**Reducing socket weld gland, 1/4 in face seal to 1/8 in tube**

**Who needs it and why**
- Builders of high-purity gas lines for chip-making tools. They bring small 1/8 in tube to equipment with 1/4 in metal gasket face seals.
- The joint must open for service and seal again with a new gasket.

**Volume**
- 5,000 a year.

**Must fit**
- Tube: 3.175 mm outside, 3.25 mm at most, welded into a socket.
- Gasket: annealed nickel, 11.9 mm outside, 5.6 mm inside, 0.7 mm thick. The sealing line is a 7.85 mm circle, facing an equal one.
- Gasket retainer: clips on an 11.4 mm diameter.
- Nut: slides on from the tube end before welding. Its thread is 9/16-18 UNF with a 12.76 mm core, and its back bore is 9.1 mm. It seats 4.8 mm behind the sealing line and is turned 1/8 turn past finger tight.
- The opposite fitting's passage is 4.6 mm.

**Targets**
- Working pressure: 300 bar at room temperature, with a factor of at least 4 on bursting.
- Vacuum: 1e-8 mbar, with bake-out at 150 °C.
- Flow: 15 standard litres of nitrogen a minute at 4 bar absolute, at no more than 20 m/s anywhere.
- Gas-side roughness: Ra 0.4 micrometres or finer.
- No pockets where gas or cleaning liquid can stay.
- Overall length: 40 mm at most; gas panels are crowded.
- Weld: at least 25 mm behind the nut's seat.

**Environment**
- Inside: dry nitrogen, argon, helium and hydrogen. Outside: clean-room air.

**Not included**
- Nuts, gaskets, retainers and tube are sold apart.

**Our shop**
- A high-purity fittings maker with milling, turning, presswork, welding, polishing and clean-room packing. Outside suppliers do forging, casting, moulding, heat treatment and plating.

---

**What the joint asks of the metal**

Most of the outside is settled by its neighbours. The sealing line is a 7.85 mm circle, the nut seats 4.8 mm behind it, and the retainer needs 11.4 mm. I am free to choose the passage, the form of the sealing face, the body between nut and weld, and the metal.

First, the loads. An eighth of a turn on an 18-per-inch thread is 25.4 / 18 / 8 = 0.18 mm of travel. If all of it goes into the gasket, each side dents it by 0.09 mm. I design for 378 bar, which leaves room above the 300 bar asked. On the sealing circle the gas then pushes with 37.8 x π/4 x 7.85² = 1.8 kN. The force that dents the gasket is larger, and I need the sealing face's shape to estimate it.

**One piece or two**

The obvious shortcut is a plain 1/4 in gland with a separate reducer welded behind it. The nut's seat and the weld distance take 4.8 + 25 = 29.8 mm, so at the 40 mm limit the reducer gets 10.2 mm. It might fit, but it adds a second weld in the gas path, with its own roughness and leak risk. I make the reduction inside one piece.

The metal is stainless steel 316L. It welds without losing its corrosion resistance, takes an electropolish, suits dry hydrogen and is untroubled by the bake. I rule out castings and sintered metal because pores leak at high vacuum, and free-cutting grades because their inclusions pit in polishing.

A forged blank would save chips: 13 mm bar, cut to length, loses about 57% of its volume. But every mating face and the whole passage would still need cutting, and 5,000 a year does not justify dies. I turn it from bar.

**A crest that dents the gasket cleanly**

I use a round bead, polished, with its crest on 7.85 mm. The choice is its radius. With 0.4 mm, the arc would meet the entry cone only 0.09 mm below the crest, right at the edge of the dent, so a tool blend could lie across the seal. With 0.8 mm the arc runs 0.19 mm down on the inside and 0.23 mm on the outside. The whole contact is then one continuous cut, and its tool marks run round the seal.

At a 0.09 mm dent the contact band is about 0.73 mm wide, or π x 7.85 x 0.73 = 18 mm². Taking annealed nickel to flow at about 300 MPa under a bead, seating needs some 5.4 kN. That is an estimate to be tested.

The crest stands 0.8 mm above the flat land outside it. The dent alone would need far less. The outer flank slopes at 45° and the entry cone at 40° from the face.

**Somewhere for the nut to push**

Could the nut push on the back of the 11.4 mm head itself? Even with only a 0.1 mm edge break, the ring outside the nut's 9.1 mm bore is 33 mm². If the gas force adds fully to the seating force, 7.2 kN gives 216 MPa, above the steel's 170 MPa yield. So I add a collar of 12.65 mm, which still passes the thread's 12.76 mm core. With its 0.4 mm back chamfer the flat seat runs from 9.1 to 11.85 mm, which is 45 mm², and the stress falls to 160 MPa. That is only 6% under yield, on an estimated force, and a 0.1 mm break on the nut's bore edge would cut the seat to 42 mm² and bring the stress to about 170 MPa. So the seat isn't shown to hold: before release the seating force must be measured and a bar with a higher guaranteed yield specified, such as cold-worked 316L. The collar is 1.6 mm wide. It overhangs the head by only 0.6 mm a side, so the head backs most of the seat. The seat's middle still lies 1.3 mm outside the bead circle, so the force tends to tilt the head, and that is to be tested.

Behind the collar the shank is a plain 8.9 mm cylinder, so the nut slides on from the rear with 0.1 mm of play a side. The inside corner has a 0.1 mm radius, just filling that play when the nut is centred.

I make the whole piece 33.3 mm long. That puts the rear face, where the weld goes, 28.5 mm behind the nut's seat.

**Stepping the passage down**

The front bore is 4.6 mm, matching the opposite fitting. It cannot run right through, because the tube needs a floor to stop on and its socket is only 3.28 mm across.

For the small bore, 15 standard litres a minute at 4 bar absolute is about 63 cm³/s. At 20 m/s that needs a bore of at least 2.0 mm. I take 2.3 mm, which gives 15 m/s. A 3.175 mm tube still overlaps the floor by at least 0.38 mm all round.

Where should the step lie? With a front bore only 5 mm deep, the small bore would be 25.8 mm long, or 11 diameters, which is hard to ream and polish evenly. I run the front bore 18 mm deep, which leaves 12.8 mm of small bore, 5.6 diameters. Going deeper asks too much of the tool: a 3 mm carbide boring bar already stands out six diameters at 18 mm.

A flat floor at the step would leave a corner that holds gas and cleaning liquid. I end the bore in a ball of 2.3 mm radius, tangent to the wall.

Behind the bead, the thinnest pressure wall is the shank round the front bore, at 2.15 mm. Its hoop stress at 378 bar is 37.8 x (8.9² + 4.6²) / (8.9² - 4.6²) = 65 MPa.

The socket is 3.28 mm across, so it takes the largest tube with 0.03 mm to spare. It is 2.5 mm deep with a flat floor. The flat rear face round it is 2.6 mm wide, enough for the fillet weld to sit on.

**Two grips on the lathe**

The rear comes first, from 13 mm bar: face, shank, shoulder, collar, small bore and socket, then part off. The piece is then gripped by its shank in a collet for the front. A drill opens the front bore, and the boring bar finishes cone, bore and ball end in one pass. It cannot reach the last of the ball round the small bore, so a drill point forms that. Flank, land and head follow, and a round insert cuts the crest last, in one arc. The bead must come out parallel to the shoulder, which was cut in the first grip, so this is the runout to inspect.

Then the bead is polished, and the piece is electropolished, passivated, washed and capped. Electropolishing takes 5 to 25 micrometres off each wall, so the lathe sizes allow for it. Tumbling is forbidden, as it would dent the bead. The end edges are broken by 0.1 mm to leave no burr.

**At the gas panel**

The product holds no bought parts. The fitter slides the nut onto the shank, thread toward the bead, because once the tube is welded at both ends it cannot go on. The tube goes to the socket floor, is drawn back a little, and is welded under argon purge. Then come a new gasket, the nut finger tight, 1/8 turn more, and a helium test.

**Check against the brief**

- Working pressure, 300 bar: met by calculation for the gland's wall. At 378 bar the hoop stress is 65 MPa against 170 MPa yield. The nut's seat, at 160 to 170 MPa, stays open until the seating force is measured and the stronger bar is settled. The seal and the weld are to be tested.
- Bursting factor of 4: met by calculation for the gland's wall. At 1,512 bar the hoop stress is 261 MPa against 485 MPa tensile strength. The seal, the nut's seat and the weld to the tube are to be tested.
- Vacuum of 1e-8 mbar and 150 °C bake: the steel suits both; the joint's leak rate is to be tested.
- Flow: met in the gland, 15 m/s in its narrowest bore. A tube with a bore under 2.0 mm would itself exceed 20 m/s.
- Roughness, Ra 0.4: to be measured in both bores after polishing.
- No pockets: met in the bores, missed at the socket. Once welded, a nominal tube leaves a gap of 0.05 mm a side up to 2.5 mm deep, open to the gas. That comes with any socket weld. At the gasket, the entry cone also leaves a tapering gap, about 0.6 mm wide at its mouth and open to the passage. The brief prescribes the socket and the gasket, so before release the buyer must accept the gap at the gasket, which any bead on the 7.85 mm circle leaves, and either accept the one at the socket or change the socket for a butt-welded tube end. The model still has the socket.
- Length: met, 33.3 mm.
- Weld distance: met, 28.5 mm.
- Mating sizes: met on paper. The retainer's grip on the head is to be tried with a real one.
- Resealing: to be tested over repeated openings. The crest presses at about 300 MPa, above the steel's 170 MPa yield, and relies on the wider metal below it to keep its shape. How much it flattens for good must be worked out for the chosen bar before release.

The weak spots are plain. There is no hard stop, so only the nut's angle limits the squeeze, and at 160 to 170 MPa the shoulder has little or nothing left for overtightening. A nut sitting fully off centre touches the root radius unless its bore edge is broken by at least 0.1 mm, which the nut's maker has yet to confirm. A scratch across the bead means cutting the gland off and welding in a new one.

design.py (build123d, millimetres) builds the pieces and their assembly, and ends with product, the parts list, where each made piece names the folder of its shop programs. Its other words: bodies: what moves as one, the first standing still; order: each copy with the way it comes from, and how far; part_of: the larger machine; yearly: how many are made in a year; spec: the ratings, loads, sizes and flows of such a product.

FILE: design.py
"""Reducing socket weld gland: 1/4 in metal gasket face seal to 1/8 in tube."""
from math import atan2, cos, degrees, radians, sin, tan

from build123d import *


LENGTH = 33.3  # L
SHANK_D = 8.9  # face seal 1/4: runs in the nut's 9.1 bore
COLLAR_D = 12.65  # face seal 1/4: passes the nut's 9/16-18 thread
COLLAR_W = 1.6
HEAD_D = 11.4  # face seal 1/4: takes the gasket retainer
HEAD_L = 4.8  # face seal 1/4: from the nut's shoulder to the crest
BACK_CHAMFER = 0.4
FRONT_CHAMFER = 0.25
EDGE_BREAK = 0.1  # no burr on the end edges
ROOT_R = 0.1  # the collar's inside corners, small enough for the nut to seat flat

BEAD_D = 7.85  # face seal 1/4: the crest's circle on the 11.9 x 5.6 gasket
BEAD_H = 0.8
BEAD_R = 0.8
FLANK_ANGLE = radians(45)  # the bead's outer flank, from the face
CONE_ANGLE = radians(40)

BORE_D = 4.6
BORE_DEPTH = 16  # crest to the ball end's centre, size; within a boring bar's reach
SMALL_BORE_D = 2.3
SOCKET_D = 3.28  # T, bored weld socket for 1/8 in tube (3.175, 3.25 at most), size
SOCKET_DEPTH = 2.5

RATED_BAR = 378
MATERIAL = "stainless steel 316L"

# Places along the axis, from the socket end
SHOULDER_Z = LENGTH - HEAD_L
COLLAR_Z = SHOULDER_Z + COLLAR_W
LAND_Z = LENGTH - BEAD_H
BALL_Z = LENGTH - BORE_DEPTH

# Flank and cone leave the round crest on its tangents, and run down to the land and the bore
FLANK_R = BEAD_D / 2 + BEAD_R * sin(FLANK_ANGLE)
FLANK_Z = LENGTH - BEAD_R * (1 - cos(FLANK_ANGLE))
FOOT_R = FLANK_R + (FLANK_Z - LAND_Z) / tan(FLANK_ANGLE)
CONE_R = BEAD_D / 2 - BEAD_R * sin(CONE_ANGLE)
CONE_Z = LENGTH - BEAD_R * (1 - cos(CONE_ANGLE))
THROAT_Z = CONE_Z - (CONE_R - BORE_D / 2) * tan(CONE_ANGLE)

TILT = degrees(atan2((COLLAR_D - SHANK_D) / 2, SHOULDER_Z + BACK_CHAMFER - EDGE_BREAK))
LYING = Location((0, 0, 0), (0, 90 - TILT, 0)) * Location((-SHANK_D / 2, 0, -EDGE_BREAK))

UP = (Align.CENTER, Align.CENTER, Align.MIN)


def ring(part, d, z):
    """The circular edge of diameter d at z."""
    circles = part.edges().filter_by(GeomType.CIRCLE)
    return min(circles, key=lambda edge: abs(edge.radius - d / 2) + abs(edge.arc_center.Z - z))


def make_gland():
    with BuildPart() as gland:
        # Shank, collar, head, sealing bead and entry cone
        with BuildSketch(Plane.XZ):
            with BuildLine():
                Polyline((0, 0), (SHANK_D / 2, 0), (SHANK_D / 2, SHOULDER_Z),
                         (COLLAR_D / 2, SHOULDER_Z), (COLLAR_D / 2, COLLAR_Z),
                         (HEAD_D / 2, COLLAR_Z), (HEAD_D / 2, LAND_Z),
                         (FOOT_R, LAND_Z), (FLANK_R, FLANK_Z))
                ThreePointArc((FLANK_R, FLANK_Z), (BEAD_D / 2, LENGTH), (CONE_R, CONE_Z))
                Polyline((CONE_R, CONE_Z), (BORE_D / 2, THROAT_Z), (0, THROAT_Z), (0, 0))
            make_face()
        revolve(axis=Axis.Z)

        # Main bore, with a ball end that traps no gas
        with Locations((0, 0, BALL_Z)):
            Cylinder(BORE_D / 2, BORE_DEPTH, align=UP, mode=Mode.SUBTRACT)
            Sphere(BORE_D / 2, mode=Mode.SUBTRACT)

        # Small bore and tube socket, whose flat floor stops the tube
        with Locations(Rotation(180, 0, 0)):
            CounterBoreHole(SMALL_BORE_D / 2, SOCKET_D / 2, SOCKET_DEPTH, BALL_Z)

        chamfer(ring(gland, COLLAR_D, SHOULDER_Z), BACK_CHAMFER)
        chamfer(ring(gland, COLLAR_D, COLLAR_Z), FRONT_CHAMFER)
        chamfer([ring(gland, SHANK_D, 0), ring(gland, SOCKET_D, 0), ring(gland, HEAD_D, LAND_Z)], EDGE_BREAK)
        fillet([ring(gland, SHANK_D, SHOULDER_Z), ring(gland, HEAD_D, COLLAR_Z)], ROOT_R)
    return gland.part


def on_axis(z):
    return list((LYING * Location((0, 0, z))).position)


if __name__ == "__main__":
    assembly = Compound(children=[
        LYING * make_gland(),  # Gland-1
    ])

product = {
    "name": "Reducing socket weld gland, 1/4 in face seal to 1/8 in tube",
    "yearly": 5000,
    "part_of": "high-purity gas line",
    "pieces": {"Gland": {"folder": "gland", "material": MATERIAL, "finish": "polished stainless steel"}},
    "bodies": {"gland": ["Gland-1"]},
    "order": [{"put": ["Gland-1"]}],
    "spec": {
        # A bare gland: it is a male or female end only with a 9/16-18 nut, which is sold apart
        "mates": [["Gland-1", "face seal 1/4 male", on_axis(LENGTH), list(LYING.z_axis.direction)],
                  ["Gland-1", "weld socket 1/8", on_axis(0), list(-LYING.z_axis.direction)]],
        "wetted": ["Gland-1"],
        "vacuum": ["Gland-1"],
        "meets": ["N2", "Ar", "He", "H2"],
        "bar": RATED_BAR,
        "mbar": 1e-9,
        "bake_c": 200,
        "range_c": [-20, 538],  # the gland alone, derated to about 250 bar at 538; a nickel gasket ends at 316
        "grams": 15,
        "loads": [{"in": "Gland-1", "bar": RATED_BAR}],
        "flows": [{"of": "nitrogen", "bar": RATED_BAR, "bore": SMALL_BORE_D,
                   "in": on_axis(SOCKET_DEPTH / 2), "out": on_axis(COLLAR_Z)}],
    },
}
